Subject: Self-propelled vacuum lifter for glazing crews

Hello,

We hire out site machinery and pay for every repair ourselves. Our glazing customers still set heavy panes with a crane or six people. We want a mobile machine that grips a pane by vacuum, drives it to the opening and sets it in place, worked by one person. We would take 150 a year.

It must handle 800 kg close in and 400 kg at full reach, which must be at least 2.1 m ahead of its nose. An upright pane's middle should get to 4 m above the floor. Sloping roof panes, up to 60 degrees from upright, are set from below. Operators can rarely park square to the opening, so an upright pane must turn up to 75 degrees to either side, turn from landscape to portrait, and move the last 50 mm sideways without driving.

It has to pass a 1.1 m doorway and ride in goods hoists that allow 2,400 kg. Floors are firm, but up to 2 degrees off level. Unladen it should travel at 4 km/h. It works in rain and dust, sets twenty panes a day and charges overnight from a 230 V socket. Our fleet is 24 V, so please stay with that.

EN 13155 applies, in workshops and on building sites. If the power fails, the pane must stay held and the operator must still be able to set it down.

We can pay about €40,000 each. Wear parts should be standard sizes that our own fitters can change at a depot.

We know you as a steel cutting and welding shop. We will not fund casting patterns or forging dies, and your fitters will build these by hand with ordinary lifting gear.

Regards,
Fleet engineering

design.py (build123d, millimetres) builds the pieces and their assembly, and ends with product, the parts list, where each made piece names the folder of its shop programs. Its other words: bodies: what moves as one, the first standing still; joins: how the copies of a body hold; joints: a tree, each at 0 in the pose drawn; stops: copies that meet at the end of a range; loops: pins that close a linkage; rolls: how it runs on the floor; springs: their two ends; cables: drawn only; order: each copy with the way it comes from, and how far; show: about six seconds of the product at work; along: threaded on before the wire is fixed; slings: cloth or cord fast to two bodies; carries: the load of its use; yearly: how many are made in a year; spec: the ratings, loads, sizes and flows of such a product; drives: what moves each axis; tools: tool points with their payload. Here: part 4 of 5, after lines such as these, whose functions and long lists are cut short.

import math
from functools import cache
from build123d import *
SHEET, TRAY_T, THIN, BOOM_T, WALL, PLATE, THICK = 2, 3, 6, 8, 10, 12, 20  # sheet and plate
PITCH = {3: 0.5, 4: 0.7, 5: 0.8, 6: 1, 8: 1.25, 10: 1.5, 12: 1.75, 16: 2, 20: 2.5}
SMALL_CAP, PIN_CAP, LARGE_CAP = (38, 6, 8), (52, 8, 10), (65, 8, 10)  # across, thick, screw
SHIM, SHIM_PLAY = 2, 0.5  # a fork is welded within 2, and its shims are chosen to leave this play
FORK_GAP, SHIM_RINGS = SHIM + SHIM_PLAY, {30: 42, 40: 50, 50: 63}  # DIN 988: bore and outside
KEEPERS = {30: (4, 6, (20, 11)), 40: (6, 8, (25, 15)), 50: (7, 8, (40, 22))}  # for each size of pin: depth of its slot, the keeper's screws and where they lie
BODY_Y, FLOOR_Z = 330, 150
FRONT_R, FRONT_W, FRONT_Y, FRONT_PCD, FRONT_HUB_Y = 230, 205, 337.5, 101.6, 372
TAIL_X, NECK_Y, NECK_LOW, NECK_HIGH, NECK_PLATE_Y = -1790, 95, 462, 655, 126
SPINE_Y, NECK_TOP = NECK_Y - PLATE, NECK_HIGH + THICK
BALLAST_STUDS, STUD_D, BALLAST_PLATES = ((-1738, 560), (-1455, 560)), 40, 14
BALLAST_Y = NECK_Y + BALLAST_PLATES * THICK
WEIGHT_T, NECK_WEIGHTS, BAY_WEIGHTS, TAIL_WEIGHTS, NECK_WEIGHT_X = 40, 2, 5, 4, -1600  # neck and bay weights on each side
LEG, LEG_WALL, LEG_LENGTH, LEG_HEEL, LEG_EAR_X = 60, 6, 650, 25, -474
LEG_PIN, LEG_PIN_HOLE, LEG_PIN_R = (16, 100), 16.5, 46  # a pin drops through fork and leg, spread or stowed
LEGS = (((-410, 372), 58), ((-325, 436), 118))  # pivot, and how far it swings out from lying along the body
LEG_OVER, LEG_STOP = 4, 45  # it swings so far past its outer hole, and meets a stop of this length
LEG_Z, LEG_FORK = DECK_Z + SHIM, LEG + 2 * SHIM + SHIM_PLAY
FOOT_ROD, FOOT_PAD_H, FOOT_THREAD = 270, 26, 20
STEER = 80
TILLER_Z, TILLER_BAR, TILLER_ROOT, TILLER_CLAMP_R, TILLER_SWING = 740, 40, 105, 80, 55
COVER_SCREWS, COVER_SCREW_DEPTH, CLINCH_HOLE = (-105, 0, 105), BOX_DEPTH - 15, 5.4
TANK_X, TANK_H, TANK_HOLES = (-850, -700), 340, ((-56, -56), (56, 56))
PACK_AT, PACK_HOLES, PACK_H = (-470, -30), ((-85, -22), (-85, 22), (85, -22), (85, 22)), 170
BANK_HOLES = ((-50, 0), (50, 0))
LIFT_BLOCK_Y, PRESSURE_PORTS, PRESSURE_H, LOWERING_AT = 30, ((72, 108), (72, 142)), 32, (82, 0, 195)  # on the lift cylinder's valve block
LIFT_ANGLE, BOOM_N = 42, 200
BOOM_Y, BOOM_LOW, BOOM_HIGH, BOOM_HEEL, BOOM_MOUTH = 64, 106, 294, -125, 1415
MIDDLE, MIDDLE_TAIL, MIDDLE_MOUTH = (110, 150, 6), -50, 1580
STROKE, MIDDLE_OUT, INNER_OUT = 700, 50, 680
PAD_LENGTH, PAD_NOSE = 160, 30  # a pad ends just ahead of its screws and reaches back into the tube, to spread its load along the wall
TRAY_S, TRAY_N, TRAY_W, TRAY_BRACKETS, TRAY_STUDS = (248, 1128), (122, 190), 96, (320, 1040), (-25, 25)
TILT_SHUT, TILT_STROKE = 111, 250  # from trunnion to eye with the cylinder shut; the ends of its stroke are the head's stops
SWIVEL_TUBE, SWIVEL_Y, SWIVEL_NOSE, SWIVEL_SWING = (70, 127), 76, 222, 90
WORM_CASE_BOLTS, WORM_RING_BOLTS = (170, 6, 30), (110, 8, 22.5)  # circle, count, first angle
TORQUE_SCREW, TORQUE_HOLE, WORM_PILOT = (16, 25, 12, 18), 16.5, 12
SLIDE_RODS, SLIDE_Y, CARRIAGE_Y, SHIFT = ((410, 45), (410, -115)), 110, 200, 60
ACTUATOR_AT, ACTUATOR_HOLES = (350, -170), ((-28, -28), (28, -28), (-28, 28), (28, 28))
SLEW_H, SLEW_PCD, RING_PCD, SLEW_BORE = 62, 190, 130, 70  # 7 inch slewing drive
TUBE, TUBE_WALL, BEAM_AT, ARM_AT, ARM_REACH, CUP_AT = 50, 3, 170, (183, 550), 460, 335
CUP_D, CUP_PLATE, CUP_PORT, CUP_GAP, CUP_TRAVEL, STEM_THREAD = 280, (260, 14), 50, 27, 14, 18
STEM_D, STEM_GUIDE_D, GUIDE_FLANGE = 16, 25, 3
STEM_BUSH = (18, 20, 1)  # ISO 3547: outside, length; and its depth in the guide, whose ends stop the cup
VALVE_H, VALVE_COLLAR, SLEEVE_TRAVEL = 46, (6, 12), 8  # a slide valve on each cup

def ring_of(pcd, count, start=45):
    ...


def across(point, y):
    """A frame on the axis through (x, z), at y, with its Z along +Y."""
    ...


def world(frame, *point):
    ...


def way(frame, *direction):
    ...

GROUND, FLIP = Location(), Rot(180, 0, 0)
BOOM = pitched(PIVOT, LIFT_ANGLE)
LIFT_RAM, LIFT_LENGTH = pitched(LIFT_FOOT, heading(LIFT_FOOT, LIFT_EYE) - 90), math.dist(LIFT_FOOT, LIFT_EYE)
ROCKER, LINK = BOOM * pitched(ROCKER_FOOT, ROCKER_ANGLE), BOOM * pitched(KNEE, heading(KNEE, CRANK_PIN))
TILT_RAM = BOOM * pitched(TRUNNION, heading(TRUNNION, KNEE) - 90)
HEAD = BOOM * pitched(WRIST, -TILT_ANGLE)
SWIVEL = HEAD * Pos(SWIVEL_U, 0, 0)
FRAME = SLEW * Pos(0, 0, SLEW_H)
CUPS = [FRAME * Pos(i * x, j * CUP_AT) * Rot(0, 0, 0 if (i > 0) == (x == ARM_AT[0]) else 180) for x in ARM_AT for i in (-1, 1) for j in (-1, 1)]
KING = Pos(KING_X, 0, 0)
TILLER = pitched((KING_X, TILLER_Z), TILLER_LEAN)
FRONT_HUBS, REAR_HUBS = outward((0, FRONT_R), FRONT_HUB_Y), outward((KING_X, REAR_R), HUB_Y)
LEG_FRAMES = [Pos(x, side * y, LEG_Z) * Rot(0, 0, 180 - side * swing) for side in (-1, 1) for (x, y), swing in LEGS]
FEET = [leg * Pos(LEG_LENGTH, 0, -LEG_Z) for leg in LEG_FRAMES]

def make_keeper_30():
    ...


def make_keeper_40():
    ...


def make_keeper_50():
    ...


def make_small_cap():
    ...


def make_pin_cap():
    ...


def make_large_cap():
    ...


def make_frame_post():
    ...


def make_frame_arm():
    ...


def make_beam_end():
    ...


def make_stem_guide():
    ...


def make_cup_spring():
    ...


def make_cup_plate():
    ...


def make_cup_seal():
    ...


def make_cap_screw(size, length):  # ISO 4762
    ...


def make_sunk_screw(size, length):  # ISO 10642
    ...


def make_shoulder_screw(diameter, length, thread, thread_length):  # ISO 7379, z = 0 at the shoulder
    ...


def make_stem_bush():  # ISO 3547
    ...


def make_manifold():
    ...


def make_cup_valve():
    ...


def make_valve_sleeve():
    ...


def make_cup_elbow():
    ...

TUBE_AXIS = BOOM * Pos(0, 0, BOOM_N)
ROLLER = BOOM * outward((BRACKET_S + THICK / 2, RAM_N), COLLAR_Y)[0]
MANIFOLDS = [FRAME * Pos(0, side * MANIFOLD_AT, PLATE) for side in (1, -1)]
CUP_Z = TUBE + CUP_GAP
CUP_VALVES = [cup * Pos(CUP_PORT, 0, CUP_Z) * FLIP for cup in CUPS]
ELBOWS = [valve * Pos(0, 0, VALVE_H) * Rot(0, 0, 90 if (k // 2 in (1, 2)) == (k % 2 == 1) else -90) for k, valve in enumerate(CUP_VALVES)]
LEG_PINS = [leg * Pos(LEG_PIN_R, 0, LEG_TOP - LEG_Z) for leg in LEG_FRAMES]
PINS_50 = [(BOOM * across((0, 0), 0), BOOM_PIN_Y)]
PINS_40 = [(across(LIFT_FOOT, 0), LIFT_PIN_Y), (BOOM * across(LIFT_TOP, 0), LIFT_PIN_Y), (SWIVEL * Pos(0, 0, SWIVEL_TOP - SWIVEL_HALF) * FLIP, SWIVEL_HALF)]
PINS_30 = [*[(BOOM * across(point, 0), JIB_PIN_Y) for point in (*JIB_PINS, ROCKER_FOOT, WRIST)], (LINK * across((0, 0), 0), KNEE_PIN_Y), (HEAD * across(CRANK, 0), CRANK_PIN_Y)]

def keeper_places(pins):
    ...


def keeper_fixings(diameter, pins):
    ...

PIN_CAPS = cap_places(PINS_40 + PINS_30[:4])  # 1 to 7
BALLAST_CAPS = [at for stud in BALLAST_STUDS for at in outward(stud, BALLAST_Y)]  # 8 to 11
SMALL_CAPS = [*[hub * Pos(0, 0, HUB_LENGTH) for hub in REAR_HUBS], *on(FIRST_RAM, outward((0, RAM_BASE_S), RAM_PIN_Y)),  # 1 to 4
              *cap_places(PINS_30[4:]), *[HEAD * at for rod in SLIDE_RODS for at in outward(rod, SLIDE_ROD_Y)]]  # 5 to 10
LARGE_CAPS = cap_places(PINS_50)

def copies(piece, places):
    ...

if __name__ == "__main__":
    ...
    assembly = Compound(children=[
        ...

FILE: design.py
        *copies(make_frame_post(), [FRAME * Pos(i * x, TUBE / 2 - BEAM_AT, TUBE / 2) * Rot(0, 0, 90) for x in ARM_AT for i in (-1, 1)]),  # Frame post
        *copies(make_frame_arm(), [FRAME * Pos(i * x, j * (BEAM_AT + TUBE / 2), TUBE / 2) * Rot(0, 0, 90 * j) for x in ARM_AT for i in (-1, 1) for j in (-1, 1)]),  # Frame arm
        *copies(make_beam_end(), [FRAME * Location(Plane((i * (ARM_AT[1] + (TUBE + THIN) / 2) + j * THIN / 2, j * BEAM_AT, 0), (0, 0, 1), (-j, 0, 0))) for i in (-1, 1) for j in (-1, 1)]),  # Beam end
        *copies(make_manifold(), MANIFOLDS),  # Manifold
        *copies(make_stem_guide(), CUPS),  # Stem guide
        *copies(make_stem_bush(), [cup * Pos(0, 0, z) for cup in CUPS for z in (STEM_BUSH[2] - GUIDE_FLANGE, CUP_Z - CUP_TRAVEL - STEM_BUSH[2] - STEM_BUSH[1])]),  # Stem bush
        *copies(make_cup_spring(), [cup * Pos(0, 0, TUBE) for cup in CUPS]),  # Cup spring
        *copies(make_shoulder_screw(STEM_D, CUP_Z + GUIDE_FLANGE, 12, STEM_THREAD), [cup * Pos(0, 0, CUP_Z) * FLIP for cup in CUPS]),  # Cup stem
        *copies(make_cup_plate(), [cup * Pos(0, 0, CUP_Z) for cup in CUPS]),  # Cup plate
        *copies(make_cup_seal(), [cup * Pos(0, 0, CUP_Z + CUP_PLATE[1]) for cup in CUPS]),  # Cup seal
        *copies(make_cup_valve(), CUP_VALVES),  # Cup valve
        *copies(make_valve_sleeve(), [valve * Pos(0, 0, VALVE_COLLAR[0]) for valve in CUP_VALVES]),  # Valve sleeve
        *copies(make_cup_elbow(), ELBOWS),  # Cup elbow

        *copies(make_keeper_30(), keeper_places(PINS_30)),  # Keeper 30
        *copies(make_keeper_40(), keeper_places(PINS_40)),  # Keeper 40
        keeper_places(PINS_50)[0] * make_keeper_50(),  # Keeper 50-1
        *copies(make_cap_screw(6, 16), keeper_fixings(30, PINS_30)),  # Keeper screw M6
        *copies(make_cap_screw(8, 16), keeper_fixings(40, PINS_40) + keeper_fixings(50, PINS_50)),  # Keeper screw M8
        *copies(make_pin_cap(), PIN_CAPS + BALLAST_CAPS),  # Pin cap
        LARGE_CAPS[0] * make_large_cap(),  # Large cap-1
        *copies(make_sunk_screw(10, 25), [at * Pos(0, 0, PIN_CAP[1]) for at in PIN_CAPS + LARGE_CAPS]),  # Pin screw
        *copies(make_sunk_screw(10, 45), [at * Pos(0, 0, PIN_CAP[1]) for at in BALLAST_CAPS]),  # Ballast screw
        *copies(make_small_cap(), SMALL_CAPS),  # Small cap
        *copies(make_sunk_screw(8, 20), [at * Pos(0, 0, SMALL_CAP[1]) for at in SMALL_CAPS]),  # Small screw
    ])


# ================================================================ the product
YELLOW, BLACK, PLUM, ZINC = "#f2a01e paint", "#1d1d21 paint", "#26181e paint", "zinc steel"
S355, S235, STAINLESS, ACETAL = "structural steel S355", "mild steel S235", "stainless steel 304", "acetal (POM)"
SHAFT = "alloy steel 42CrMo4"  # bar bought quenched and tempered, 750 MPa yield


def made(material, finish, *names):
    return {name: {"folder": name.lower().replace(" ", "_"), "material": material, "finish": finish} for name in names}


def bought(what, finish, grams=None, threads=(), **more):
    return {"bought": what, "finish": finish, **({"grams": grams} if grams else {}), **({"threads": list(threads)} if threads else {}), **more}


def thread(male, d, pitch, start, end):
    return {"male": male, "d": d, "pitch": pitch, "from": list(start), "to": list(end)}


def taps(size, points, start, end):
    return [thread(False, size, PITCH[size], (*p, start), (*p, end)) for p in points]


def c(name, *numbers):
    return [f"{name}-{k}" for k in numbers or (1,)]


def n(name, last, first=1):
    return c(name, *range(first, last + 1))


def one(*names):
    return [f"{name}-1" for name in names]


def pin_caps(*numbers):
    return c("Pin cap", *numbers) + c("Pin screw", *numbers)


def small_caps(*numbers):
    return c("Small cap", *numbers) + c("Small screw", *numbers)


def keepers(diameter, *numbers):
    """Keepers of one size, and their screws; the boom pin's are the last M8."""
    return c(f"Keeper {diameter}", *numbers) + c(f"Keeper screw M{KEEPERS[diameter][1]}", *[2 * k - j + 6 * (diameter == 50) for k in numbers for j in (1, 0)])


JIB_CHEEKS, TILT_LINKS, SEAT_EARS = (one(name, f"{name} left") for name in ("Jib cheek", "Tilt link", "Seat ear"))
COLLARS, FOOT_BOSSES, TOP_BOSSES = one("Pivot collar", "Keeper collar"), one("Lift boss", "Keeper boss"), c("Lift boss", 2) + c("Keeper boss", 2)

AXLE = "drive axle with gear motor 24 V 2.2 kW, 50:1, differential, speed sensor and spring-applied brake"
LIFT_CYLINDER = "hydraulic cylinder 90/45 x 550, 210 bar, with counterbalance valve, two gauge ports M10 x 1, and a throttled, self-closing lowering valve for a pull cable"
FIRST_CYLINDER = "hydraulic cylinder 50/30 x 700, 210 bar, eye and stud, with holding valve, and oil ways through the rod to a block with two G1/8 ports"
SECOND_CYLINDER = "hydraulic cylinder 50/30 x 700, 210 bar, nose mount M40, with holding valve"
TILT_CYLINDER = f"hydraulic cylinder 80/35 x {TILT_STROKE}, 210 bar, trunnion mount, {TILT_SHUT} from trunnion to eye when shut, with double holding valve"
SWIVEL_GEAR = "double-enveloping worm drive, 110 centres, 62:1, self-locking, 1.5 kNm, 4.5 kNm peak, with 145:1 gear motor 24 V 250 W 3000 rpm, Hall encoder and limit switches"
LINEAR_ACTUATOR = "linear actuator 24 V 150 W, 120 stroke, 9 kN, self-locking, with limit switches"
SLEWING_DRIVE = "worm slewing drive 7 inch 73:1, self-locking, with planetary gear motor 24 V 250 W and limit switches"
FRONT_WHEEL, REAR_WHEEL = "wheel 10 x 7, 4 x 101.6, with industrial pneumatic tyre 205/50-10, 1500 kg", "wheel 4 x 110, with solid tyre 4.00-8, 950 kg"
TILLER_HEAD = "tiller head 24 V with throttle, horn and belly stop button"
SLIDE_VALVE = "3/2 hand slide valve M10 x 1 for vacuum"
PANEL_THREAD = [thread(True, 22, 1.5, (0, 0, 0), (0, 0, -14))]
BRONZE = dict(material="phosphor bronze")

PIECES = {
    **made(S355, YELLOW, "Floor", "Spine", "Side plate", "Back wall", "Cross wall", "Nose wall", "Axle seat", "Nose shelf", "Pack shelf", "Neck bottom", "Neck top", "Tail plate",
           "Neck wall", "Battery stop", "Kingpin housing", "Stop pin", "Lift boss", "Keeper boss", "Ballast stud", "Leg bracket", "Leg stop", "Leg rib", "Leg root", "Leg", "Leg nut", "Leg cap",
           "Keeper collar", "Tilt link left", "Seat ear left", "Pedestal foot", "Pedestal cheek", "Pedestal web", "Pivot boss",
           "Boom side", "Boom chord", "Mouth strap", "Pivot collar", "Hoist bar", "Ram lug", "Ram saddle", "Tray bracket", "Pivot hub", "Rocker", "Tilt link", "Link tie", "Seat ear",
           "Seat back", "Upper jaw", "Lower jaw", "Swivel boss", "Swivel tube", "Swivel plate", "Drive plate", "Slide cheek", "Anchor cheek", "Carriage plate", "Actuator end", "Carriage end"),
    **made(S235, YELLOW, "Bumper", "Neck weight", "Tail weight", "Bay weight"),
    **made(S235, BLACK, "Ballast plate", "Battery bar", "Tiller root", "Tiller tube"),
    **made("steel DC01", "#23262f paint", "Hood top", "Hood side", "Hood side right"),
    **made("steel DC01", BLACK, "Control box", "Charger box", "Box side", "Inlet side", "Box cover"),
    **made(S355, BLACK, "Kingpin", "Yoke crown", "Yoke cheek", "Rear axle", "Rear hub", "Steering cap", "Tiller lug", "Jib cheek", "Jib cheek left", "Jib web", "Trunnion cap"),
    **made("structural steel S500MH", PLUM, "Middle boom", "Inner boom"),
    **made(S355, PLUM, "Ram bracket", "Mouth frame", "Collar cheek", "Fork back", "Fork end", "Fork cheek", "Guide arm", "Wire lug"),
    **made(S355, ZINC, "Frame hub", "Frame beam", "Frame post", "Frame arm", "Beam end", "Keeper 30", "Keeper 40", "Keeper 50", "Hub spacer", "Stem guide"),
    **made(S235, ZINC, "Foot pad", "Foot knob", "Pin cap", "Large cap", "Small cap"),
    **made(SHAFT, "chrome", "Boom pin", "Lift pin", "Jib pin", "Knee pin", "Crank pin", "Ram pin", "Swivel pin", "Slide rod"),
    **made(STAINLESS, "stainless steel", "Tray", "Chain shelf", "Chain guide", "Kingpin shim", "Leg shim"),
    **made(ACETAL, "white plastic", "Flat pad", "Side pad", "Tail pad", "Tail button", "Guide roller"),
    **made(STAINLESS, "stainless steel", "Cup spring"),
    **made("aluminium 6061-T6", "aluminium", "Cup plate"),
    **made("silicone", "#f3f1e8 plastic", "Cup seal"),
    **made("FR4", "green plastic", "Vacuum board"),
    **{name: {"bought": what, "finish": ZINC} for name, what in {
        "Hood screw": "ISO7380 M6x10", "Clamp screw": "ISO7380 M6x10", "Leg bolt": "ISO4017 M20x120", "Lock nut M20": "ISO7040 M20", "Lock nut M16": "ISO7040 M16", "Lock nut M12": "ISO7040 M12", "Lock nut M8": "ISO7040 M8",
        "Switch screw": "ISO4762 M4x12", "Keeper screw M6": "ISO4762 M6x16", "Keeper screw M8": "ISO4762 M8x16",
        "Foot rod": f"ROD M20x{FOOT_ROD}", "Jam nut": "ISO4035 M20", "Axle bolt": "ISO4017 M12x25", "Wheel bolt": "ISO4017 M12x20",
        "Kingpin screw": "ISO4762 M10x50", "Kingpin dowel": "ISO2338 12x30", "Tiller pivot": "ISO4017 M12x80", "Tiller head bolt": "ISO4017 M8x60", "Battery rod": "ROD M8x270", "Foot screw M8": "ISO4762 M8x16",
        "Unit screw M8": "ISO4762 M8x25", "Foot screw M6": "ISO4762 M6x16", "Foot screw M5": "ISO4762 M5x12", "Box stud": "STUD M4x12", "Lock nut M4": "ISO10511 M4", "Pedestal bolt": "ISO4017 M16x40",
        "Box screw": "ISO7380 M8x12", "Cover screw": "ISO7380 M4x8", "Cover nut": "CLINCH M4", "Standoff": "STANDOFF M3x8", "Board screw": "ISO4762 M3x6",
        "Tray stud": "STUD M6x18", "Lock nut M6": "ISO7040 M6", "Stud M5": "STUD M5x15", "Lock nut M5": "ISO7040 M5",
        "Chain screw": "ISO7380 M5x12", **{f"Pad screw {length}": f"ISO7380 M8x{length}" for length in (10, 12, 14, 16, 25)},
        "Trunnion screw": "ISO4762 M8x20", "Actuator screw": "ISO4762 M6x25", "Slew bolt": "ISO4017 M12x30", "Pin screw": "ISO10642 M10x25",
        "Small screw": "ISO10642 M8x20", "Ballast screw": "ISO10642 M10x45", "Swivel screw": "ISO4762 M12x40"}.items()},
    "Pad insert": {"bought": "INSERT M8x5"},
    "Roller screw": bought("shoulder screw ISO 7379 12 x 90 M10", ZINC, threads=[thread(True, 10, 1.5, (0, 0, 0), (0, 0, -16))], material="steel"),
    "Cup stem": bought("shoulder screw ISO 7379 16 x 80 M12", ZINC, threads=[thread(True, 12, 1.75, (0, 0, 0), (0, 0, -STEM_THREAD))], material="steel"),
    "Torque screw": bought("shoulder screw ISO 7379 16 x 25 M12", ZINC, threads=[thread(True, 12, 1.75, (0, 0, 0), (0, 0, -TORQUE_SCREW[3]))], material="steel"),
    **{f"Shim ring {bore}": bought(f"shim ring DIN 988 {bore} x {outside} x {SHIM}", "steel", material="steel") for bore, outside in SHIM_RINGS.items()},
    "Leg pin": bought("drop pin 16 x 100 with knob, quenched and tempered", ZINC, material=SHAFT),
    "Hose clamp": bought("rubber-lined clamp DIN 3016 30 x 20", "black rubber", 30, material="steel"),
    "Tiller clamp": bought("adjustable clamping lever 100 with stud M10 x 30", "black plastic", 170, [thread(True, 10, 1.5, (0, 0, 0), (0, 0, -30))], material="steel"),
    "Ram nut": bought("lock nut KM8 M40 x 1.5", ZINC, threads=[thread(False, 40, 1.5, (0, 0, 0), (0, 0, 9))], material="steel"),
    "Panel nut": bought("panel nut M22 x 1.5", "black plastic", 3, [thread(False, 22, 1.5, (0, 0, 0), (0, 0, 6))]),
    "Bush 50": bought("flanged graphite-plugged bronze bush ISO 4379 50 x 60 x 40", "bronze", **BRONZE),
    "Bush 40": bought("flanged graphite-plugged bronze bush ISO 4379 40 x 50 x 30", "bronze", **BRONZE),
    "Bush 30": bought("flanged graphite-plugged bronze bush ISO 4379 30 x 38 x 20", "bronze", **BRONZE),
    "Rocker bush": bought("graphite-plugged bronze bush ISO 4379 30 x 38 x 12", "bronze", **BRONZE),
    "Link bush": bought("graphite-plugged bronze bush ISO 4379 30 x 38 x 20", "bronze", **BRONZE),
    "Stem bush": bought("PTFE-lined bronze bush ISO 3547 16 x 18 x 20", "bronze", **BRONZE),
    "Kingpin bearing cup": bought("tapered roller bearing 30210", "steel", 170),
    "Kingpin bearing cone": bought("tapered roller bearing 30210", "steel", 370),
    "Kingpin seal": bought("shaft seal DIN 3760 60 x 90 x 8", "black rubber", 45, material="rubber NBR"),
    "Grease nipple": bought("grease nipple DIN 71412 A M6", ZINC, threads=[thread(True, 6, 1, (0, 0, 0), (0, 0, -5.5))], material="steel"),
    "Hub bearing inner": bought("ball bearing 6206-2RS C3", "steel", 65),
    "Hub bearing outer": bought("ball bearing 6206-2RS C3", "steel", 135),
    "Transaxle": bought(AXLE, BLACK, 52000),
    "Half shaft": bought(AXLE, BLACK, 4500, taps(12, ring_of(FRONT_PCD, 4), 0, -14), material="steel"),
    "Front rim": bought(FRONT_WHEEL, "#e9e9f0 paint", 5500, material="steel"),
    "Front tyre": bought(FRONT_WHEEL, "black rubber", 6500, material="rubber"),
    "Rear rim": bought(REAR_WHEEL, "#e9e9f0 paint", 4000, material="steel"),
    "Rear tyre": bought(REAR_WHEEL, "black rubber", 11000, material="rubber"),
    "Tiller head": bought(TILLER_HEAD, "black plastic", 2000),
    "Belly button": bought(TILLER_HEAD, "#d9622b plastic", 100),
    "Lift barrel": bought(LIFT_CYLINDER, "#5c5b61 paint", 19000, [thread(False, 10, 1, (x, LIFT_BLOCK_Y, z), (x, LIFT_BLOCK_Y - 10, z)) for x, z in PRESSURE_PORTS], material="steel"),
    "Lift rod": bought(LIFT_CYLINDER, "chrome", 12000, material="steel"),
    "First barrel": bought(FIRST_CYLINDER, BLACK, 8800, material="steel"),
    "First rod": bought(FIRST_CYLINDER, "chrome", 5200, [thread(True, 16, 2, (0, 0, 0), (0, 0, 42))], material="steel"),
    "Second barrel": bought(SECOND_CYLINDER, BLACK, 7500, [thread(True, 40, 1.5, (0, 0, 0), (0, 0, 32))], material="steel"),
    "Second rod": bought(SECOND_CYLINDER, "chrome", 5600, [thread(True, 16, 2, (0, 0, 0), (0, 0, 34))], material="steel"),
    "Tilt barrel": bought(TILT_CYLINDER, BLACK, 9000, material="steel"),
    "Tilt rod": bought(TILT_CYLINDER, "chrome", 4900, material="steel"),
    "Swivel housing": bought(SWIVEL_GEAR, YELLOW, 9000, taps(12, ring_of(*WORM_CASE_BOLTS), 0, -24), material="ductile iron"),
    "Swivel gearbox": bought(SWIVEL_GEAR, "aluminium", 1500),
    "Swivel motor": bought(SWIVEL_GEAR, BLACK, 1800),
    "Swivel ring": bought(SWIVEL_GEAR, "steel", 5000, taps(12, ring_of(*WORM_RING_BOLTS), 0, 32), material="steel"),
    "Shift actuator": bought(LINEAR_ACTUATOR, "aluminium", 2800, taps(6, ACTUATOR_HOLES, 0, -14)),
    "Shift motor": bought(LINEAR_ACTUATOR, BLACK, 1100),
    "Shift rod": bought(LINEAR_ACTUATOR, "stainless steel", 700, [thread(True, 12, 1.75, (0, 0, 0), (0, 0, 36))], material="steel"),
    "Slew housing": bought(SLEWING_DRIVE, "#2a2a2d paint", 14000, taps(12, ring_of(SLEW_PCD, 6, 0), 0, 24), material="ductile iron"),
    "Slew ring": bought(SLEWING_DRIVE, "#2a2a2d paint", 6500, taps(12, ring_of(RING_PCD, 6, 0), 0, -24), material="steel"),
    "Energy chain": bought("energy chain 25 x 58, R100, pitch 45, with end brackets", "black plastic", 2600, material="PA6-GF30"),
    "Battery": bought("lead-acid traction battery 12 V 150 Ah", "#3a3c40 plastic", 46000),
    "Power pack": bought("hydraulic power pack 24 V 2 kW, 210 bar, 8 litre tank filled, with start relay", "#30343a paint", 27000, taps(8, BANK_HOLES, PACK_H, PACK_H - 18)),
    "Valve bank": bought("valve bank 210 bar: three 4/3 solenoid valves 24 V 30 W and a pressure-compensated proportional flow valve, 0.2 to 7 l/min", "steel", 8000),
    "Contactor": bought("main contactor 24 V 400 A, coil 0.6 A with diode", "black plastic", 1200),
    "Main fuse": bought("fuse block with 400 A ANL fuse, branch fuses 5 A, 2 x 7.5 A, 25 A and 35 A, and a negative stud", "black plastic", 300),
    "Traction controller": bought("traction controller 24 V 350 A with brake output, ramps and creep input", "#20386a plastic", 1700),
    "Vacuum pump": bought("diaphragm vacuum pump 24 V 60 W, 35 l/min, to -88 kPa", "aluminium", 2300),
    "Vacuum tank": bought("vacuum tank 3 litres with foot, G1/4", "#2b5aa0 paint", 2600, [thread(False, 13.16, 1.337, (0, 0, TANK_H), (0, 0, TANK_H - 14))], material="steel"),
    "Vacuum valve": bought("vacuum valve block G1/4: check valve, bistable 3/2 grip and release valve 24 V 8 W, and a sensor 0 to -100 kPa, 0.5 to 4.5 V on each side of it", "aluminium", 500, [thread(True, 13.16, 1.337, (0, 0, 0), (0, 0, -10))]),
    "Vacuum filter": bought("vacuum filter with water trap and gauge, for 8 mm tube", "white plastic", 190),
    "Manifold": bought("push-in vacuum manifold, one inlet and four outlets for 8 mm tube", "aluminium", 300),
    "Cup valve": bought(SLIDE_VALVE, "nickel", 50, [thread(True, 10, 1, (0, 0, 0), (0, 0, -8)), thread(False, 10, 1, (0, 0, VALVE_H), (0, 0, VALVE_H - 9))], material="brass"),
    "Valve sleeve": bought(SLIDE_VALVE, "#c8241c paint", 15, material="aluminium"),
    "Cup elbow": bought("swivel push-in elbow M10 x 1 for 8 mm tube", "nickel", 20, [thread(True, 10, 1, (0, 0, 0), (0, 0, -8))], material="brass"),
    "Junction box": bought("junction box IP65 with glands and a three-channel motor driver 24 V 32 A, current-limited, CAN", "#8b8d90 plastic", 350),
    "Load sensor": bought("bolt-on axle strain sensor 24 V, 4 to 20 mA, temperature-compensated, IP67", "stainless steel", 300),
    "Load limiter": bought("rated capacity limiter 24 V with two-axis inclinometer, 4 analogue and 6 switch inputs and CAN, IP67", "aluminium", 600),
    "Pressure sensor": bought("pressure sensor 0 to 250 bar, 24 V, 4 to 20 mA, M10 x 1, IP67", "stainless steel", 60, [thread(True, 10, 1, (0, 0, 0), (0, 0, -8))], material="stainless steel"),
    "Boom reel": bought("length and angle sensor with 2.5 m draw wire, 24 V, CAN, IP67", "black plastic", 1100, taps(6, [(0, y) for y in TRAY_STUDS], 0, 12), material="aluminium"),
    "Tilt sensor": bought("two-axis inclinometer, 360 degrees in its plane and 90 each way across it, 24 V, CAN, IP67", "black plastic", 70),
    "Leg switch": bought("inductive switch 32 x 20 x 10, end sensing, 4 mm, 24 V PNP, IP67", "black plastic", 25),
    "Steering switch": bought("inductive switch 32 x 20 x 10, face sensing, 7 mm, 24 V PNP, IP67", "black plastic", 25),
    "Lowering knob": bought("pull cable 1.4 m with knob and neck M22, for a lowering valve", "#c8241c plastic", 200, PANEL_THREAD),
    "Receiver": bought("proportional radio receiver and controller 24 V with stop relay, 10 outputs 3 A, a current-controlled output, three double relays, 6 inputs and CAN", "#d8b21c plastic", 800),
    "Transmitter": bought("radio transmitter with six proportional levers, grip key, two release keys, stop button, its own battery and a holding magnet in its back", "#d8b21c plastic", 900),
    "Charger": bought("sealed battery charger 230 V to 24 V 20 A, with mains fuse 6.3 A and thermal cut-out", "aluminium", 2400),
    "Stop button": bought("emergency stop button 22 mm IP65, 2 NC 24 V 6 A", "#c8241c plastic", 70, PANEL_THREAD),
    "Key switch": bought("key switch 22 mm IP65 24 V 6 A, three positions", "black plastic", 60, PANEL_THREAD),
    "Alarm": bought("flashing buzzer 22 mm IP65 24 V 0.5 W with back-up cell and two hold-off inputs", "black plastic", 45, PANEL_THREAD),
    "Isolator": bought("battery isolator IP67 24 V 400 A, neck M22", "black plastic", 350, [thread(True, 22, 1.5, (0, 0, -SHEET), (0, 0, 12))]),
    "Antenna": bought("panel antenna 433 MHz, 22 mm", "black plastic", 50, PANEL_THREAD),
    "Charge socket": bought("mains inlet 22 mm IP67 230 V 10 A with cap", "black plastic", 40, PANEL_THREAD),
    "Grommet": bought("rubber grommet 52 for a 60 hole", "black rubber", 15, material="rubber"),  # in the floor, and packed with sealing putty round the cables
    "Cover gasket": bought("self-adhesive closed-cell EPDM foam strip 12 x 5", "black rubber", 10, material="foam"),
}

BODIES = {
    "chassis": one("Floor"),
    **{f"leg {k}": c("Leg", k) + c("Leg root", k) + c("Leg nut", k) + c("Leg cap", k) for k in range(1, 5)},
    **{f"leg pin {k}": c("Leg pin", k) for k in range(1, 5)},
    **{f"foot {k}": c("Foot rod", k) + c("Foot pad", k) + c("Foot knob", k) + c("Jam nut", k, k + 4) for k in range(1, 5)},
    **{f"front wheel {k}": c("Half shaft", k) + c("Front rim", k) + c("Front tyre", k) + n("Wheel bolt", 4 * k, 4 * k - 3) for k in (1, 2)},
    "yoke": one("Kingpin", "Yoke crown", "Rear axle", "Steering cap", "Kingpin shim", "Load sensor", "Tiller pivot", "Lock nut M12") + n("Yoke cheek", 2) + n("Kingpin bearing cone", 2) + n("Hub bearing inner", 4)
            + n("Kingpin screw", 2) + n("Kingpin dowel", 2) + n("Tiller lug", 2) + n("Hub spacer", 2) + small_caps(1, 2) + c("Foot screw M6", 9, 10),
    **{f"rear wheel {k}": c("Rear hub", k) + c("Rear rim", k) + c("Rear tyre", k) + c("Hub bearing outer", 2 * k - 1, 2 * k) + n("Wheel bolt", 4 * k + 8, 4 * k + 5) for k in (1, 2)},
    "tiller": one("Tiller root", "Tiller tube", "Tiller clamp", "Tiller head", "Belly button", "Tiller head bolt") + c("Lock nut M8", 5),
    "lift barrel": one("Lift barrel") + n("Pressure sensor", 2),
    "lift rod": one("Lift rod"),
    "boom": one("Boom pin", "Mouth strap", "Hoist bar", "Ram lug", "Ram saddle", "Tray", "Chain shelf", "Energy chain", "First barrel", "Ram pin", "Boom reel", "Hose clamp", "Clamp screw", "Large cap") + n("Boom side", 2) + n("Boom chord", 2)
            + COLLARS + TOP_BOSSES + c("Lift pin", 2) + n("Tray bracket", 3) + c("Foot screw M6", 11, 12) + n("Tray stud", 4) + n("Lock nut M6", 4) + n("Stud M5", 2) + n("Lock nut M5", 2) + n("Flat pad", 2) + n("Side pad", 2)
            + n("Pad insert", 4) + n("Pad insert", 12, 9) + n("Pad screw 14", 2) + n("Pad screw 25", 2) + n("Pad screw 12", 4) + pin_caps(2) + c("Pin screw", 8) + small_caps(3, 4)
            + keepers(40, 2) + keepers(50, 1) + n("Shim ring 50", 2),
    "middle boom": one("Middle boom", "Ram bracket", "Mouth frame", "First rod", "Second barrel", "Ram nut", "Roller screw", "Tail pad", "Lock nut M16") + n("Collar cheek", 2) + n("Tail button", 3) + c("Flat pad", 3, 4)
                   + c("Side pad", 3, 4) + n("Pad insert", 8, 5) + n("Pad insert", 16, 13) + n("Pad screw 10", 4) + n("Pad screw 16", 4),
    "roller": one("Guide roller"),
    "inner boom": one("Inner boom", "Fork back", "Fork end", "Guide arm", "Wire lug", "Chain guide", "Second rod", "Jib web") + n("Fork cheek", 2) + n("Tail button", 6, 4) + c("Tail pad", 2) + c("Lock nut M16", 2)
                  + n("Chain screw", 2) + JIB_CHEEKS + n("Jib pin", 4) + pin_caps(4, 5, 6, 7) + keepers(30, 1, 2, 3, 4) + n("Shim ring 30", 8) + n("Trunnion cap", 2) + n("Trunnion screw", 8) + n("Bush 30", 2),
    "tilt barrel": one("Tilt barrel"),
    "tilt rod": one("Tilt rod"),
    "rocker": one("Pivot hub") + n("Rocker", 2) + n("Rocker bush", 2) + c("Bush 30", 3, 4),
    "link": one("Link tie", "Knee pin") + TILT_LINKS + n("Link bush", 2) + small_caps(5) + keepers(30, 5),
    "seat": one("Seat back", "Upper jaw", "Lower jaw", "Swivel boss", "Swivel pin", "Crank pin", "Swivel housing", "Swivel gearbox", "Swivel motor") + SEAT_EARS + c("Pivot hub", 2) + c("Keeper boss", 3)
            + c("Bush 30", 5, 6) + small_caps(6) + pin_caps(3) + keepers(30, 6) + keepers(40, 3) + n("Shim ring 40", 2) + n("Torque screw", 6),
    "swivel": one("Swivel tube", "Slide cheek", "Anchor cheek", "Swivel plate", "Drive plate", "Swivel ring", "Junction box", "Tilt sensor", "Shift rod") + n("Swivel screw", 8) + n("Bush 40", 2) + n("Bush 30", 10, 7)
              + n("Vacuum filter", 2) + n("Foot screw M5", 14, 9) + c("Foot screw M5", 21, 22) + c("Lock nut M12", 2),
    "carriage": one("Carriage plate", "Actuator end", "Carriage end", "Shift actuator", "Shift motor", "Slew housing") + n("Slide rod", 2) + small_caps(7, 8, 9, 10) + n("Actuator screw", 4) + n("Slew bolt", 6),
    "frame": one("Slew ring", "Frame hub") + n("Slew bolt", 12, 7) + n("Frame beam", 2) + n("Frame post", 4) + n("Frame arm", 8) + n("Beam end", 4) + n("Manifold", 2) + n("Foot screw M5", 18, 15)
             + n("Stem guide", 8) + n("Stem bush", 16) + n("Cup spring", 8),
    **{f"cup {k}": c("Cup plate", k) + c("Cup seal", k) + c("Cup stem", k) + c("Cup valve", k) + c("Cup elbow", k) for k in range(1, 9)},
    **{f"sleeve {k}": c("Valve sleeve", k) for k in range(1, 9)},
}


def joined(how, firsts, seconds):
    """Each of the first copies to each of the second; or one to one, where both lists are as long and longer than one."""
    pairs = zip(firsts, seconds) if len(firsts) == len(seconds) else ((a, b) for a in firsts for b in seconds)
    return [[a, b, how] for a, b in pairs]


def welds(firsts, seconds):  # MAG fillets on plate and tube, TIG on hood, boxes and tray
    return joined("weld", firsts, seconds)


# Wheel, axle, pedestal, drive, kingpin, pad, keeper and cap screws are set with thread locker, which is not listed
JOINS = [
    *welds(one("Floor"), n("Spine", 2) + n("Side plate", 2) + one("Cross wall") + n("Battery stop", 4)), *welds(n("Back wall", 2), n("Spine", 2)), *welds(n("Back wall", 2), n("Side plate", 2)),
    *welds(one("Cross wall"), n("Spine", 2) + n("Side plate", 2) + n("Nose wall", 2)), *welds(n("Axle seat", 2), n("Nose wall", 2)),
    *[j for part in ("Nose shelf", "Bumper") for j in welds(one(part), n("Nose wall", 2))], *welds(one("Pack shelf"), n("Side plate", 2) + one("Cross wall")),
    *[j for part in ("Neck bottom", "Neck top", "Tail plate", "Neck wall") for j in welds(one(part), n("Spine", 2))], *welds(one("Neck bottom"), n("Stop pin", 2)),
    *welds(one("Kingpin housing"), one("Neck bottom", "Neck top")), *welds(FOOT_BOSSES, n("Spine", 2)), *welds(n("Ballast stud", 4), 2 * n("Spine", 2)),
    *welds(n("Leg bracket", 2), n("Side plate", 2)), *welds(one("Hood top"), one("Hood side", "Hood side right")), *[j for part in ("Leg root", "Leg nut", "Leg cap") for j in welds(n("Leg", 4), n(part, 4))],
    *welds(one("Floor"), n("Leg stop", 4)), *welds(n("Leg stop", 4), c("Leg bracket", 1, 1, 2, 2)),
    *[j for wall in (n("Spine", 2), n("Side plate", 2), one("Cross wall")) for j in welds(wall, n("Leg rib", 2))],
    *welds(n("Neck weight", 2 * NECK_WEIGHTS), n("Spine", 2) + n("Neck weight", 2 * NECK_WEIGHTS - 2)), *welds(n("Bay weight", 2 * BAY_WEIGHTS), BAY_WEIGHTS * n("Back wall", 2)),
    *welds(n("Tail weight", TAIL_WEIGHTS), n("Spine", 2)), *welds(one("Control box"), n("Box side", 2)), *welds(one("Charger box"), c("Box side", 3) + one("Inlet side")),
    *welds(one("Yoke crown"), one("Kingpin") + n("Yoke cheek", 2)), *welds(one("Rear axle"), n("Yoke cheek", 2)), *welds(one("Steering cap"), n("Tiller lug", 2)), *welds(one("Tiller root"), one("Tiller tube")),
    *[j for part in one("Pedestal foot", "Pivot boss") + n("Pedestal web", 2) for j in welds([part], n("Pedestal cheek", 2))],
    *[j for part in n("Boom chord", 2) + one("Hoist bar") for j in welds([part], n("Boom side", 2))], *welds(COLLARS, n("Boom side", 2)), *welds(TOP_BOSSES, n("Boom side", 2)),
    *welds(one("Mouth strap"), one("Boom chord")), *welds(c("Boom chord", 2), one("Ram lug", "Ram saddle")), *welds(c("Boom side", 1, 1, 2), n("Tray bracket", 3)), *welds(one("Tray"), one("Chain shelf")),
    *welds(one("Middle boom"), one("Ram bracket", "Mouth frame")), *[j for part in one("Ram bracket", "Mouth frame") for j in welds([part], n("Collar cheek", 2))],
    *welds(one("Inner boom"), one("Fork back", "Fork end")), *[j for part in one("Fork back", "Fork end") for j in welds([part], n("Fork cheek", 2))], *welds(one("Guide arm", "Wire lug"), n("Fork cheek", 2)),
    *welds(one("Jib web"), JIB_CHEEKS), *welds(one("Pivot hub"), n("Rocker", 2)), *welds(one("Link tie"), TILT_LINKS),
    *[j for part in c("Pivot hub", 2) + one("Seat back") for j in welds([part], SEAT_EARS)], *welds(one("Seat back"), one("Upper jaw", "Lower jaw")),
    *welds(one("Upper jaw", "Lower jaw"), one("Swivel boss") + c("Keeper boss", 3)), *[j for part in one("Swivel tube", "Slide cheek", "Anchor cheek") for j in welds([part], one("Swivel plate", "Drive plate"))],
    *[j for jaw in one("Upper jaw", "Lower jaw") for j in welds([jaw], SEAT_EARS)],
    *welds(one("Carriage plate"), one("Actuator end", "Carriage end")), *welds(one("Frame hub"), n("Frame beam", 2) + n("Frame post", 2)),
    *[j for beam in n("Frame beam", 2) for j in welds([beam], n("Frame post", 4))], *welds(n("Frame arm", 8), 4 * n("Frame beam", 2)), *welds(n("Beam end", 4), 2 * n("Frame beam", 2)),
    *joined("press", one("Pivot boss"), n("Bush 50", 2)), *joined("press", one("Swivel tube"), n("Bush 40", 2)),
    *joined("press", n("Bush 30", 10), n("Trunnion cap", 2) + c("Pivot hub", 1, 1, 2, 2) + 2 * one("Slide cheek", "Anchor cheek")),
    *joined("press", n("Rocker bush", 2), n("Rocker", 2)), *joined("press", n("Link bush", 2), TILT_LINKS),
    *joined("press", one("Kingpin housing"), n("Kingpin bearing cup", 2) + n("Kingpin seal", 2)), *joined("press", one("Kingpin"), n("Kingpin bearing cone", 2)),
    *joined("press", n("Hub bearing outer", 4), c("Rear hub", 1, 1, 2, 2)),
    *joined("press", one("Middle boom"), n("Tail button", 3) + c("Tail pad", 1)), *joined("press", one("Inner boom"), n("Tail button", 6, 4) + c("Tail pad", 2)),
    *joined("press", n("Stem bush", 16), [guide for guide in n("Stem guide", 8) for _ in range(2)]),
    *joined("press", n("Stem guide", 8), n("Frame arm", 8)), *joined("press", one("Control box"), n("Standoff", 8) + n("Box stud", 2)),
    *joined("press", n("Cover nut", 12), [side for side in n("Box side", 3) + one("Inlet side") for _ in COVER_SCREWS]),
    *joined("press", one("Charger box"), n("Box stud", 6, 3) + c("Stud M5", 3)), *joined("press", one("Tray"), n("Tray stud", 4)),
    *joined("press", one("Chain shelf"), n("Stud M5", 2)), *joined("press", one("Kingpin"), n("Kingpin dowel", 2)),
    *joined("press", n("Pad insert", 16), [pad for pad in n("Flat pad", 4) + n("Side pad", 4) for _ in range(2)]),
    *joined("snap", n("Grommet", 2), one("Control box", "Charger box")), *joined("overmould", n("Cup seal", 8), n("Cup plate", 8)),
    *joined("glue", n("Cover gasket", 2), n("Box cover", 2)), *joined("magnet", one("Transmitter"), c("Box cover", 2)), *joined("rests", n("Battery", 2), one("Floor")),
    *joined("glue", n("Cup stem", 8), n("Cup plate", 8)),  # anaerobic sealant, which locks the thread and keeps it vacuum-tight
]

X, Y, Z = [1, 0, 0], [0, 1, 0], [0, 0, 1]
BACK, RIGHT, DOWN = [-1, 0, 0], [0, -1, 0], [0, 0, -1]
ALONG, ABOVE, BELOW = way(BOOM, 1, 0, 0), way(BOOM, 0, 0, 1), way(BOOM, 0, 0, -1)
AHEAD, BEHIND, HEAD_UP, HEAD_DOWN = way(HEAD, 1, 0, 0), way(HEAD, -1, 0, 0), way(HEAD, 0, 0, 1), way(HEAD, 0, 0, -1)
LIFT_RANGE, TILT_RANGE = [-20 - LIFT_ANGLE, 60 - LIFT_ANGLE], [-50, 75]
FOOT_LIFT = 360 * (LEG_Z - FOOT_PAD_H - 10) / PITCH[20]
LEG_TOUCH = math.degrees((LEGS[1][0][1] - LEGS[0][0][1] - LEG) / (LEG_LENGTH + LEG / 2))  # the front leg folds against the rear one
LEG_SPREAD = [-side * LEG_OVER for side in (-1, 1) for _ in LEGS]
LEG_FOLDED = [side * round(swing + past, 2) for side in (-1, 1) for (_, swing), past in zip(LEGS, (0, LEG_TOUCH))]


def joint(name, kind, parent, child, frame, axis, span=None, **more):
    return {"name": name, "type": kind, "on": parent, "moves": child, "at": world(frame, 0, 0, 0), "axis": axis, **({"range": span} if span else {}), **more}

JOINTS = [
    *[joint(f"front wheel {k}", "hinge", "chassis", f"front wheel {k}", FRONT_HUBS[k - 1], Y) for k in (1, 2)],
    joint("steer", "hinge", "chassis", "yoke", KING * Pos(0, 0, NECK_TOP), Z, [-STEER, STEER], holds_by="hand"),
    *[joint(f"rear wheel {k}", "hinge", "yoke", f"rear wheel {k}", REAR_HUBS[k - 1], Y) for k in (1, 2)],
    joint("tiller", "hinge", "yoke", "tiller", TILLER, RIGHT, [0, TILLER_SWING], holds_by=one("Tiller clamp", "Tiller lug")),
    *[joint(f"foot {k}", "screw", f"leg {k}", f"foot {k}", FEET[k - 1], Z, [0, FOOT_LIFT], pitch=PITCH[20]) for k in range(1, 5)],
    *[joint(f"leg pin {k}", "slide", "chassis", f"leg pin {k}", LEG_PINS[k - 1], Z, [0, LEG_PIN[1] + 5], loose=True) for k in range(1, 5)],
    *[joint(f"leg {k}", "hinge", "chassis", f"leg {k}", LEG_FRAMES[k - 1], Z, sorted((LEG_FOLDED[k - 1], LEG_SPREAD[k - 1])), holds_by=c("Leg pin", k) + c("Leg", k),
            after={f"foot {k}": 3600, **({f"foot {k - 1}": 3600, f"leg {k - 1}": LEG_FOLDED[k - 2]} if k % 2 == 0 else {})}) for k in range(1, 5)],
    joint("lift", "hinge", "chassis", "boom", BOOM, RIGHT, LIFT_RANGE),
    joint("lift barrel", "hinge", "chassis", "lift barrel", LIFT_RAM, RIGHT),
    joint("lift rod", "slide", "lift barrel", "lift rod", LIFT_RAM, way(LIFT_RAM, 0, 0, 1)),
    joint("first stage", "slide", "boom", "middle boom", TUBE_AXIS * Pos(BOOM_MOUTH, 0, 0), ALONG, [-MIDDLE_OUT, STROKE - MIDDLE_OUT]),
    joint("second stage", "slide", "middle boom", "inner boom", TUBE_AXIS * Pos(MIDDLE_MOUTH, 0, 0), ALONG, [-INNER_OUT, STROKE - INNER_OUT]),
    joint("guide roller", "hinge", "middle boom", "roller", ROLLER, Y),
    joint("tilt", "hinge", "inner boom", "seat", HEAD, RIGHT, TILT_RANGE),
    joint("rocker", "hinge", "inner boom", "rocker", ROCKER, RIGHT),
    joint("link", "hinge", "rocker", "link", LINK, RIGHT),
    joint("tilt barrel", "hinge", "inner boom", "tilt barrel", TILT_RAM, RIGHT),
    joint("tilt rod", "slide", "tilt barrel", "tilt rod", TILT_RAM, way(TILT_RAM, 0, 0, 1)),
    joint("swivel", "hinge", "seat", "swivel", SWIVEL, HEAD_UP, [-SWIVEL_SWING, SWIVEL_SWING]),
    joint("side shift", "slide", "swivel", "carriage", HEAD * across(SLIDE_RODS[0], 0), Y, [-SHIFT, SHIFT]),
    joint("rotation", "hinge", "carriage", "frame", FRAME, AHEAD, [-180, 180]),
    *[joint(f"cup {k}", "slide", "frame", f"cup {k}", CUPS[k - 1], AHEAD, [-CUP_TRAVEL, 0]) for k in range(1, 9)],
    # Drawn back, a sleeve shuts its cup off, so that a small pane or a damaged seal leaves both circuits tight.
    *[joint(f"cup valve {k}", "slide", f"cup {k}", f"sleeve {k}", CUP_VALVES[k - 1], BEHIND, [0, SLEEVE_TRAVEL], holds_by=c("Valve sleeve", k) + c("Cup valve", k)) for k in range(1, 9)],
]

STOPS = [
    {"joint": "steer", "at": -STEER, "between": one("Yoke crown", "Stop pin")}, {"joint": "steer", "at": STEER, "between": one("Yoke crown") + c("Stop pin", 2)},
    *[{"joint": "tiller", "at": end, "between": one("Tiller clamp", "Tiller lug")} for end in (0, TILLER_SWING)],
    *[{"joint": f"leg {k}", "at": LEG_SPREAD[k - 1], "between": c("Leg", k) + c("Leg stop", k)} for k in range(1, 5)],
    *[{"joint": f"leg {k}", "at": LEG_FOLDED[k - 1], "between": c("Leg", k) + (c("Leg stop", k) if k % 2 else c("Leg", k - 1))} for k in range(1, 5)],
    *[{"joint": f"foot {k}", "at": FOOT_LIFT, "between": c("Jam nut", k) + c("Leg", k)} for k in range(1, 5)],
    *[{"joint": f"cup valve {k}", "at": end, "between": c("Valve sleeve", k) + c("Cup valve", k)} for k in range(1, 9) for end in (0, SLEEVE_TRAVEL)],
    *[{"joint": f"cup {k}", "at": end, "between": c(part, k) + c("Stem guide", k)} for k in range(1, 9) for end, part in ((0, "Cup stem"), (-CUP_TRAVEL, "Cup plate"))],
]

# The cylinders are rated at 180 bar and relieve at 210. Their lever arms change: lift gives 33 kNm at 60 degrees and tilt 5.2 kNm at its lowest,
# where the rated load asks 16 and 4.5; each is listed for the pose that loads it most
# One motor drives both front wheels through the differential, and one valve feeds both stages, of which the lighter runs first; each is listed twice
# The flow valve ramps each move over 1 s, from 0.2 l/min (5 mm/s at the pane) up to 7 l/min for lift, 6 for the telescope and 2.4 for tilt.
# Swivel: 0.8 Nm at 3000 rpm through 145:1 and 62:1, at an efficiency of 0.21, give 1500 Nm at 2 degrees a second; the driver's 32 A, for 2 s at a start, give 4300 Nm.
DRIVES = [
    *[{"joint": f"front wheel {k}", "by": one("Transaxle") + c("Half shaft", k), "rated": 155, "peak": 470, "speed": 345, "brake": True} for k in (1, 2)],
    {"joint": "lift", "by": one("Lift barrel", "Lift rod"), "rated": 48000, "peak": 56000, "speed": 2.5, "brake": True},
    {"joint": "first stage", "by": one("First barrel", "First rod"), "rated": 35000, "peak": 41000, "speed": 50, "brake": True},
    {"joint": "second stage", "by": one("Second barrel", "Second rod"), "rated": 35000, "peak": 41000, "speed": 50, "brake": True},
    {"joint": "tilt", "by": one("Tilt barrel", "Tilt rod"), "rated": 6900, "peak": 8100, "speed": 5, "brake": True},
    {"joint": "swivel", "by": one("Swivel housing", "Swivel ring"), "rated": 1500, "peak": 4300, "speed": 2, "brake": True},
    {"joint": "side shift", "by": one("Shift actuator", "Shift rod"), "rated": 9000, "peak": 10000, "speed": 6, "brake": True},
    {"joint": "rotation", "by": one("Slew housing", "Slew ring"), "rated": 800, "peak": 1500, "speed": 6, "brake": True},
]


# ---------------------------------------------------------------- order of assembly
def put(names, direction=None, travel=None, **more):
    return {"put": names, **({"from": direction, "travel": travel} if direction else {}), **more}


def moves(frame, *steps):
    return [[round(v * math.hypot(*step), 3) for v in way(frame, *step)] for step in steps]


def both(name, travel, first=1, direction=Y):
    """Two copies that come from opposite sides, the first from the right."""
    return [put(c(name, first), [-v for v in direction], travel), put(c(name, first + 1), direction, travel)]


def sides(names, travel):
    """A right-hand and a left-hand piece."""
    return [put(names[:1], RIGHT, travel), put(names[1:], Y, travel)]


def pinned(pin_copy, travel, first):
    """A rod between two small caps."""
    return [put(pin_copy, Y, travel), *both("Small cap", 30, first), *both("Small screw", 40, first)]


def kept(pin_copy, frame, travel, cap_and_screw, keeper_and_screws):
    """A pivot pin goes in from the cap's side, and its keeper slides into the slot."""
    cap_side = way(frame, 0, 0, -1)
    return [put(pin_copy, cap_side, travel), put(keeper_and_screws[:1], path=moves(frame, (10, 0, 0), (0, 0, 14))), put(keeper_and_screws[1:], way(frame, 0, 0, 1), 20),
            put(cap_and_screw[:1], cap_side, 30), put(cap_and_screw[1:], cap_side, 40)]


def jib_pin(k, shims_from, travel):
    return [put(c("Shim ring 30", 2 * k - 1, 2 * k), shims_from, travel), *kept(c("Jib pin", k), PINS_30[k - 1][0], 185, pin_caps(k + 3), keepers(30, k))]


def group(name, *steps):
    return {"group": name, "steps": list(steps)}


def buttons(boom):
    """The pad and the three buttons on the tail of the first or the second sliding boom."""
    return [put(c("Tail pad", boom), ABOVE, 20), *[put(c("Tail button", 3 * boom - 2 + k), side, 20) for k, side in enumerate((RIGHT, BELOW, Y))]]


def members(step):
    """The copies that a step or a group puts in."""
    if "group" in step:
        return [name for inner in step["steps"] for name in members(inner)]
    return [name for name in step["put"] if not name.startswith("@")]


def pads(first, **more):
    """The four pads of a mouth slip in along the tube."""
    steps = []
    for name, number, insert, facing, out in (("Flat pad", first, 2 * first, ABOVE, (0, -200, 0)), ("Flat pad", first + 1, 2 * first + 2, BELOW, (0, 0, -200)),
                                              ("Side pad", first, 2 * first + 8, RIGHT, (0, -200, 0)), ("Side pad", first + 1, 2 * first + 10, Y, (0, 200, 0))):
        pad = f"{name.lower()} {number}"
        steps += [group(pad, put(c(name, number)), put(c("Pad insert", insert - 1, insert), facing, 12)), put([f"@{pad}"], path=moves(BOOM, (PAD_LENGTH + 50, 0, 0), out), **more)]
    return steps


CHASSIS_STEPS = [
    put(one("Floor")), put(n("Battery stop", 4), Z, 20), put(n("Spine", 2), Z, 30), *sides(FOOT_BOSSES, 80), put(c("Ballast stud", 1, 3), RIGHT, 30), put(c("Ballast stud", 2, 4), Y, 30),
    put(one("Neck bottom"), DOWN, 400), put(n("Stop pin", 2), DOWN, 30), put(one("Kingpin housing"), Z, 260), put(one("Tail plate"), BACK, 30), put(one("Neck wall"), Z, 520),
    *[put(c("Tail weight", k + 1), Z, 230) for k in range(TAIL_WEIGHTS)],
    *[put(c("Neck weight", 2 * k + 1, 2 * k + 2), Z, 520) for k in range(NECK_WEIGHTS)], put(one("Neck top"), Z, 40),
    put(one("Cross wall"), X, 30), put(n("Nose wall", 2), X, 30), put(n("Axle seat", 2), DOWN, 140), put(one("Nose shelf"), Z, 330), put(one("Bumper"), X, 50),
    put(n("Back wall", 2), Z, 520), *[step for k in range(BAY_WEIGHTS) for step in both("Bay weight", BODY_Y - NECK_Y - k * WEIGHT_T, 2 * k + 1)],
    put(n("Leg rib", 2), Z, 120), *both("Side plate", 40), put(one("Pack shelf"), Z, 440), put(n("Leg stop", 4), Z, 20), *both("Leg bracket", 150),
    put(one("Grease nipple"), BACK, 80), put(n("Leg switch", 4) + one("Steering switch"), DOWN, 20), put(n("Switch screw", 10), DOWN, 20),
]

RUNNING_GEAR_STEPS = [
    put(c("Kingpin bearing cup", 1), DOWN, 60), put(c("Kingpin bearing cup", 2), Z, 50),
    group("yoke", put(one("Yoke crown")), put(one("Kingpin"), Z, 30), put(n("Yoke cheek", 2), DOWN, 30), put(one("Rear axle"), Y, 260), put(n("Kingpin dowel", 2), Z, 30),
          put(one("Load sensor"), path=[[0, 0, 10], [80, 0, 0]]), put(c("Foot screw M6", 9, 10), path=[[0, 0, 30], [80, 0, 0]]), put(c("Kingpin seal", 1), Z, 250), put(c("Kingpin bearing cone", 1), Z, 240)),
    put(["@yoke"], DOWN, 260), put(c("Kingpin bearing cone", 2), Z, 50), put(one("Kingpin shim"), Z, 30), put(c("Kingpin seal", 2), Z, 30),
    group("steering cap", put(one("Steering cap")), put(n("Tiller lug", 2), Z, 30)), put(["@steering cap"], Z, 30), put(n("Kingpin screw", 2), Z, 120),
    *[step for k, out, back in ((1, RIGHT, Y), (2, Y, RIGHT)) for step in (
        group(f"hub {k}", put(c("Rear hub", k)), put(c("Hub bearing outer", 2 * k - 1) + c("Hub bearing inner", 2 * k - 1), back, 30),
              put(c("Hub spacer", k), out, 70), put(c("Hub bearing outer", 2 * k) + c("Hub bearing inner", 2 * k), out, 30)),
        put([f"@hub {k}"], out, 100), put(c("Small cap", k), out, 20), put(c("Small screw", k), out, 30),
        put(c("Rear rim", k) + c("Rear tyre", k), out, 130), put(n("Wheel bolt", 4 * k + 8, 4 * k + 5), out, 90))],
    put(one("Transaxle") + n("Half shaft", 2), DOWN, 260), put(n("Axle bolt", 8), DOWN, 130),
    *[step for k, out in ((1, RIGHT), (2, Y)) for step in (put(c("Front rim", k) + c("Front tyre", k), out, 240), put(n("Wheel bolt", 4 * k, 4 * k - 3), out, 100))],
    *both("Leg shim", 170),
    *[step for k, leg in enumerate(LEG_FRAMES, 1) for step in (
        group(f"leg {k}", put(c("Leg", k)), put(c("Leg root", k), way(leg, -1, 0, 0), 100), put(c("Leg nut", k), way(leg, 1, 0, 0), 60), put(c("Leg cap", k), way(leg, 1, 0, 0), 20),
              put(c("Foot rod", k), Z, 230), put(c("Jam nut", k), DOWN, 40), put(c("Foot pad", k), DOWN, 30), put(c("Jam nut", k + 4), Z, 40), put(c("Foot knob", k), Z, 30)),
        put([f"@leg {k}"], way(leg, 1, 0, 0), 180))],
    *both("Leg shim", 170, 3), put(n("Leg bolt", 4), Z, 130), put(n("Lock nut M20", 4), DOWN, 45), put(n("Leg pin", 4), Z, 110),
]

BASE_STEPS = [
    group("lift cylinder", put(one("Lift barrel", "Lift rod")), put(n("Pressure sensor", 2), Y, 20)), put(["@lift cylinder"], way(LIFT_RAM, 0, 0, 1), 520),
    *kept(c("Lift pin", 1), PINS_40[0][0], 210, pin_caps(1), keepers(40, 1)),
    group("pedestal", put(one("Pedestal foot")), put(n("Pedestal cheek", 2), Z, 30), put(c("Pedestal web", 1), BACK, 50), put(c("Pedestal web", 2), X, 60), put(one("Pivot boss"), Y, 130), *both("Bush 50", 50)),
    put(["@pedestal"], Z, 60), put(n("Pedestal bolt", 6), Z, 55),
    *[step for k in range(BALLAST_PLATES) for step in both("Ballast plate", BALLAST_Y - NECK_Y - k * THICK + 10, 2 * k + 1)],
    put(c("Pin cap", 8, 10), RIGHT, 30), put(c("Pin cap", 9, 11), Y, 30), put(c("Ballast screw", 1, 3), RIGHT, 60), put(c("Ballast screw", 2, 4), Y, 60),
    put(n("Vacuum tank", 2), Z, 560), put(n("Foot screw M8", 8, 5), Z, 560), put(n("Vacuum valve", 2), Z, 230),
    put(n("Battery rod", 4), Z, 560), put(n("Battery", 2), Z, 560), put(n("Battery bar", 2), Z, 320), put(n("Lock nut M8", 4), Z, 320),
    put(one("Power pack", "Contactor", "Main fuse", "Traction controller", "Load limiter") + n("Vacuum pump", 2), Z, 430),
    put(n("Foot screw M8", 4) + n("Foot screw M6", 8) + n("Foot screw M5", 8) + c("Foot screw M5", 19, 20), Z, 430),
    put(one("Valve bank"), Z, 260), put(n("Unit screw M8", 2), Z, 260),
    group("control box", put(one("Control box")), *both("Box side", 20, 1, X), put(n("Standoff", 8) + n("Box stud", 2), Y, 20), put(n("Cover nut", 3), X, 10), put(n("Cover nut", 6, 4), BACK, 10),
          put(n("Vacuum board", 2) + one("Receiver"), RIGHT, 220), put(n("Board screw", 8) + n("Lock nut M4", 2), RIGHT, 220), put(c("Grommet", 1), DOWN, 20)),
    group("charger box", put(one("Charger box")), put(c("Box side", 3), X, 20), put(one("Inlet side"), BACK, 20), put(n("Box stud", 6, 3) + c("Stud M5", 3), RIGHT, 20),
          put(n("Cover nut", 12, 10), X, 10), put(n("Cover nut", 9, 7), BACK, 10), put(one("Charger"), Y, 220), put(n("Lock nut M4", 6, 3) + c("Lock nut M5", 3), Y, 220), put(c("Grommet", 2), DOWN, 20)),
    put(["@control box"], RIGHT, 60), put(n("Box screw", 4), RIGHT, 230), put(["@charger box"], Y, 60), put(n("Box screw", 8, 5), Y, 230),
    put(one("Stop button", "Key switch", "Alarm", "Antenna", "Lowering knob"), Z, 60), put(one("Charge socket"), BACK, 60), put(one("Isolator"), path=[[0, 0, -50], [0, 120, 0]]), put(c("Panel nut", 4), Z, 50),
    put(n("Panel nut", 3), path=[[0, 0, -50], [0, -100, 0]]), put(c("Panel nut", 5, 6), path=[[0, 0, -50], [0, 100, 0]]), put(c("Panel nut", 7), path=[[50, 0, 0], [0, 110, 0]]),
    *[step for k, out, back in ((1, RIGHT, Y), (2, Y, RIGHT)) for step in (group(f"cover {k}", put(c("Box cover", k)), put(c("Cover gasket", k), back, 40)), put([f"@cover {k}"], out, 50))],
    put(n("Cover screw", 3) + n("Cover screw", 12, 10), BACK, 20), put(n("Cover screw", 9, 4), X, 20), put(one("Transmitter"), Y, 30),
]

SLIDING_STEPS = [
    group("inner boom", put(one("Inner boom")), put(one("Fork back"), ALONG, 140), put(one("Fork end"), ALONG, 30), *both("Fork cheek", 30), *sides(one("Guide arm", "Wire lug"), 30), *buttons(2)),
    group("sliding booms", put(one("Middle boom")), put(one("Ram bracket"), ALONG, 120), put(one("Mouth frame"), ALONG, 30), *both("Collar cheek", 30), *buttons(1),
          put(one("Second barrel", "Second rod"), path=moves(BOOM, (-870, 0, 0), (0, 0, 60))), put(one("Ram nut"), ALONG, 860),
          put(["@inner boom"], ALONG, 980), put(c("Lock nut M16", 2), ALONG, 240), *pads(3),
          put(n("Pad screw 10", 2), ABOVE, 40), put(c("Pad screw 10", 3, 4), BELOW, 60), put(n("Pad screw 16", 2), RIGHT, 40), put(c("Pad screw 16", 3, 4), Y, 40),
          put(one("Guide roller"), RIGHT, 20), put(one("Roller screw"), RIGHT, 120)),
]
# The sliding booms stand further out while the outer pads go in behind the ram bracket.
DRAWN_OUT = {name: moves(BOOM, (PAD_LENGTH, 0, 0))[0] for step in SLIDING_STEPS for name in members(step)}

BOOM_STEPS = [
    *SLIDING_STEPS,
    group("boom", put(one("Boom chord")), *both("Boom side", 30), put(c("Boom chord", 2), ABOVE, 190), *sides(COLLARS, 30), *sides(TOP_BOSSES, 80), put(one("Hoist bar"), Y, 170),
          put(one("Mouth strap"), BELOW, 30), put(one("Ram lug", "Ram saddle"), ABOVE, 40), put(n("Tray bracket", 2), RIGHT, 30), put(c("Tray bracket", 3), Y, 30),
          put(["@sliding booms"], ALONG, 1500), *pads(1, aside=DRAWN_OUT),
          put(n("Pad screw 14", 2), ABOVE, 40), put(n("Pad screw 25", 2), BELOW, 50), put(n("Pad screw 12", 2), RIGHT, 40), put(c("Pad screw 12", 3, 4), Y, 40),
          put(one("First barrel", "First rod"), path=moves(BOOM, (-45, 0, 0), (0, 0, 48), (40, 0, 40), (0, 0, 100))), put(c("Lock nut M16", 1), ALONG, 60),
          *pinned(one("Ram pin"), 150, 3)),
    put(["@boom"], Z, 200), put(n("Shim ring 50", 2), way(BOOM, -1, 0, -0.3), 150), *kept(one("Boom pin"), PINS_50[0][0], 195, one("Large cap") + c("Pin screw", 8), keepers(50, 1)),
    *kept(c("Lift pin", 2), PINS_40[1][0], 210, pin_caps(2), keepers(40, 2)),
    put(one("Boom reel"), ABOVE, 30), put(c("Foot screw M6", 11, 12), BELOW, 30), put(one("Hose clamp"), RIGHT, 20), put(one("Clamp screw"), RIGHT, 20),
    group("shelf", put(one("Chain shelf")), put(n("Stud M5", 2), BELOW, 20)), group("tray", put(one("Tray")), put(n("Tray stud", 4), ABOVE, 80), put(["@shelf"], ABOVE, 60)),
    put(["@tray"], path=moves(BOOM, (0, 0, 18), (0, -120, 0))), put(n("Lock nut M6", 4), BELOW, 30),
    put(one("Chain guide"), RIGHT, 120), put(one("Energy chain"), path=moves(BOOM, (0, 0, 45), (0, -150, 0))), put(n("Chain screw", 2) + n("Lock nut M5", 2), ABOVE, 50),
]

HEAD_STEPS = [
    group("jib", put(one("Jib web")), *sides(JIB_CHEEKS, 30)), put(["@jib"], ALONG, 130),
    *jib_pin(1, way(BOOM, -1, 0, 0), 85), *jib_pin(2, BELOW, 85),
    put(one("Tilt barrel", "Tilt rod"), ABOVE, 130),
    *[step for k, out, back in ((1, RIGHT, Y), (2, Y, RIGHT)) for step in (
        group(f"trunnion {k}", put(c("Trunnion cap", k)), put(c("Bush 30", k), back, 30)), put([f"@trunnion {k}"], out, 50), put(n("Trunnion screw", 4 * k, 4 * k - 3), out, 30))],
    group("rocker", put(one("Pivot hub")), *both("Rocker", 60), *both("Bush 30", 30, 3), *both("Rocker bush", 20)), put(["@rocker"], way(BOOM, 1, 0, 1), 280), *jib_pin(3, way(BOOM, 1, 0, 1), 180),
    group("seat", put(one("Seat back")), *sides(SEAT_EARS, 30), put(c("Pivot hub", 2), Y, 140), put(one("Upper jaw", "Lower jaw"), AHEAD, 30), put(one("Swivel boss"), HEAD_UP, 40),
          put(c("Keeper boss", 3), HEAD_DOWN, 40), *both("Bush 30", 30, 5)),
    put(["@seat"], AHEAD, 130), *jib_pin(4, ABOVE, 130),
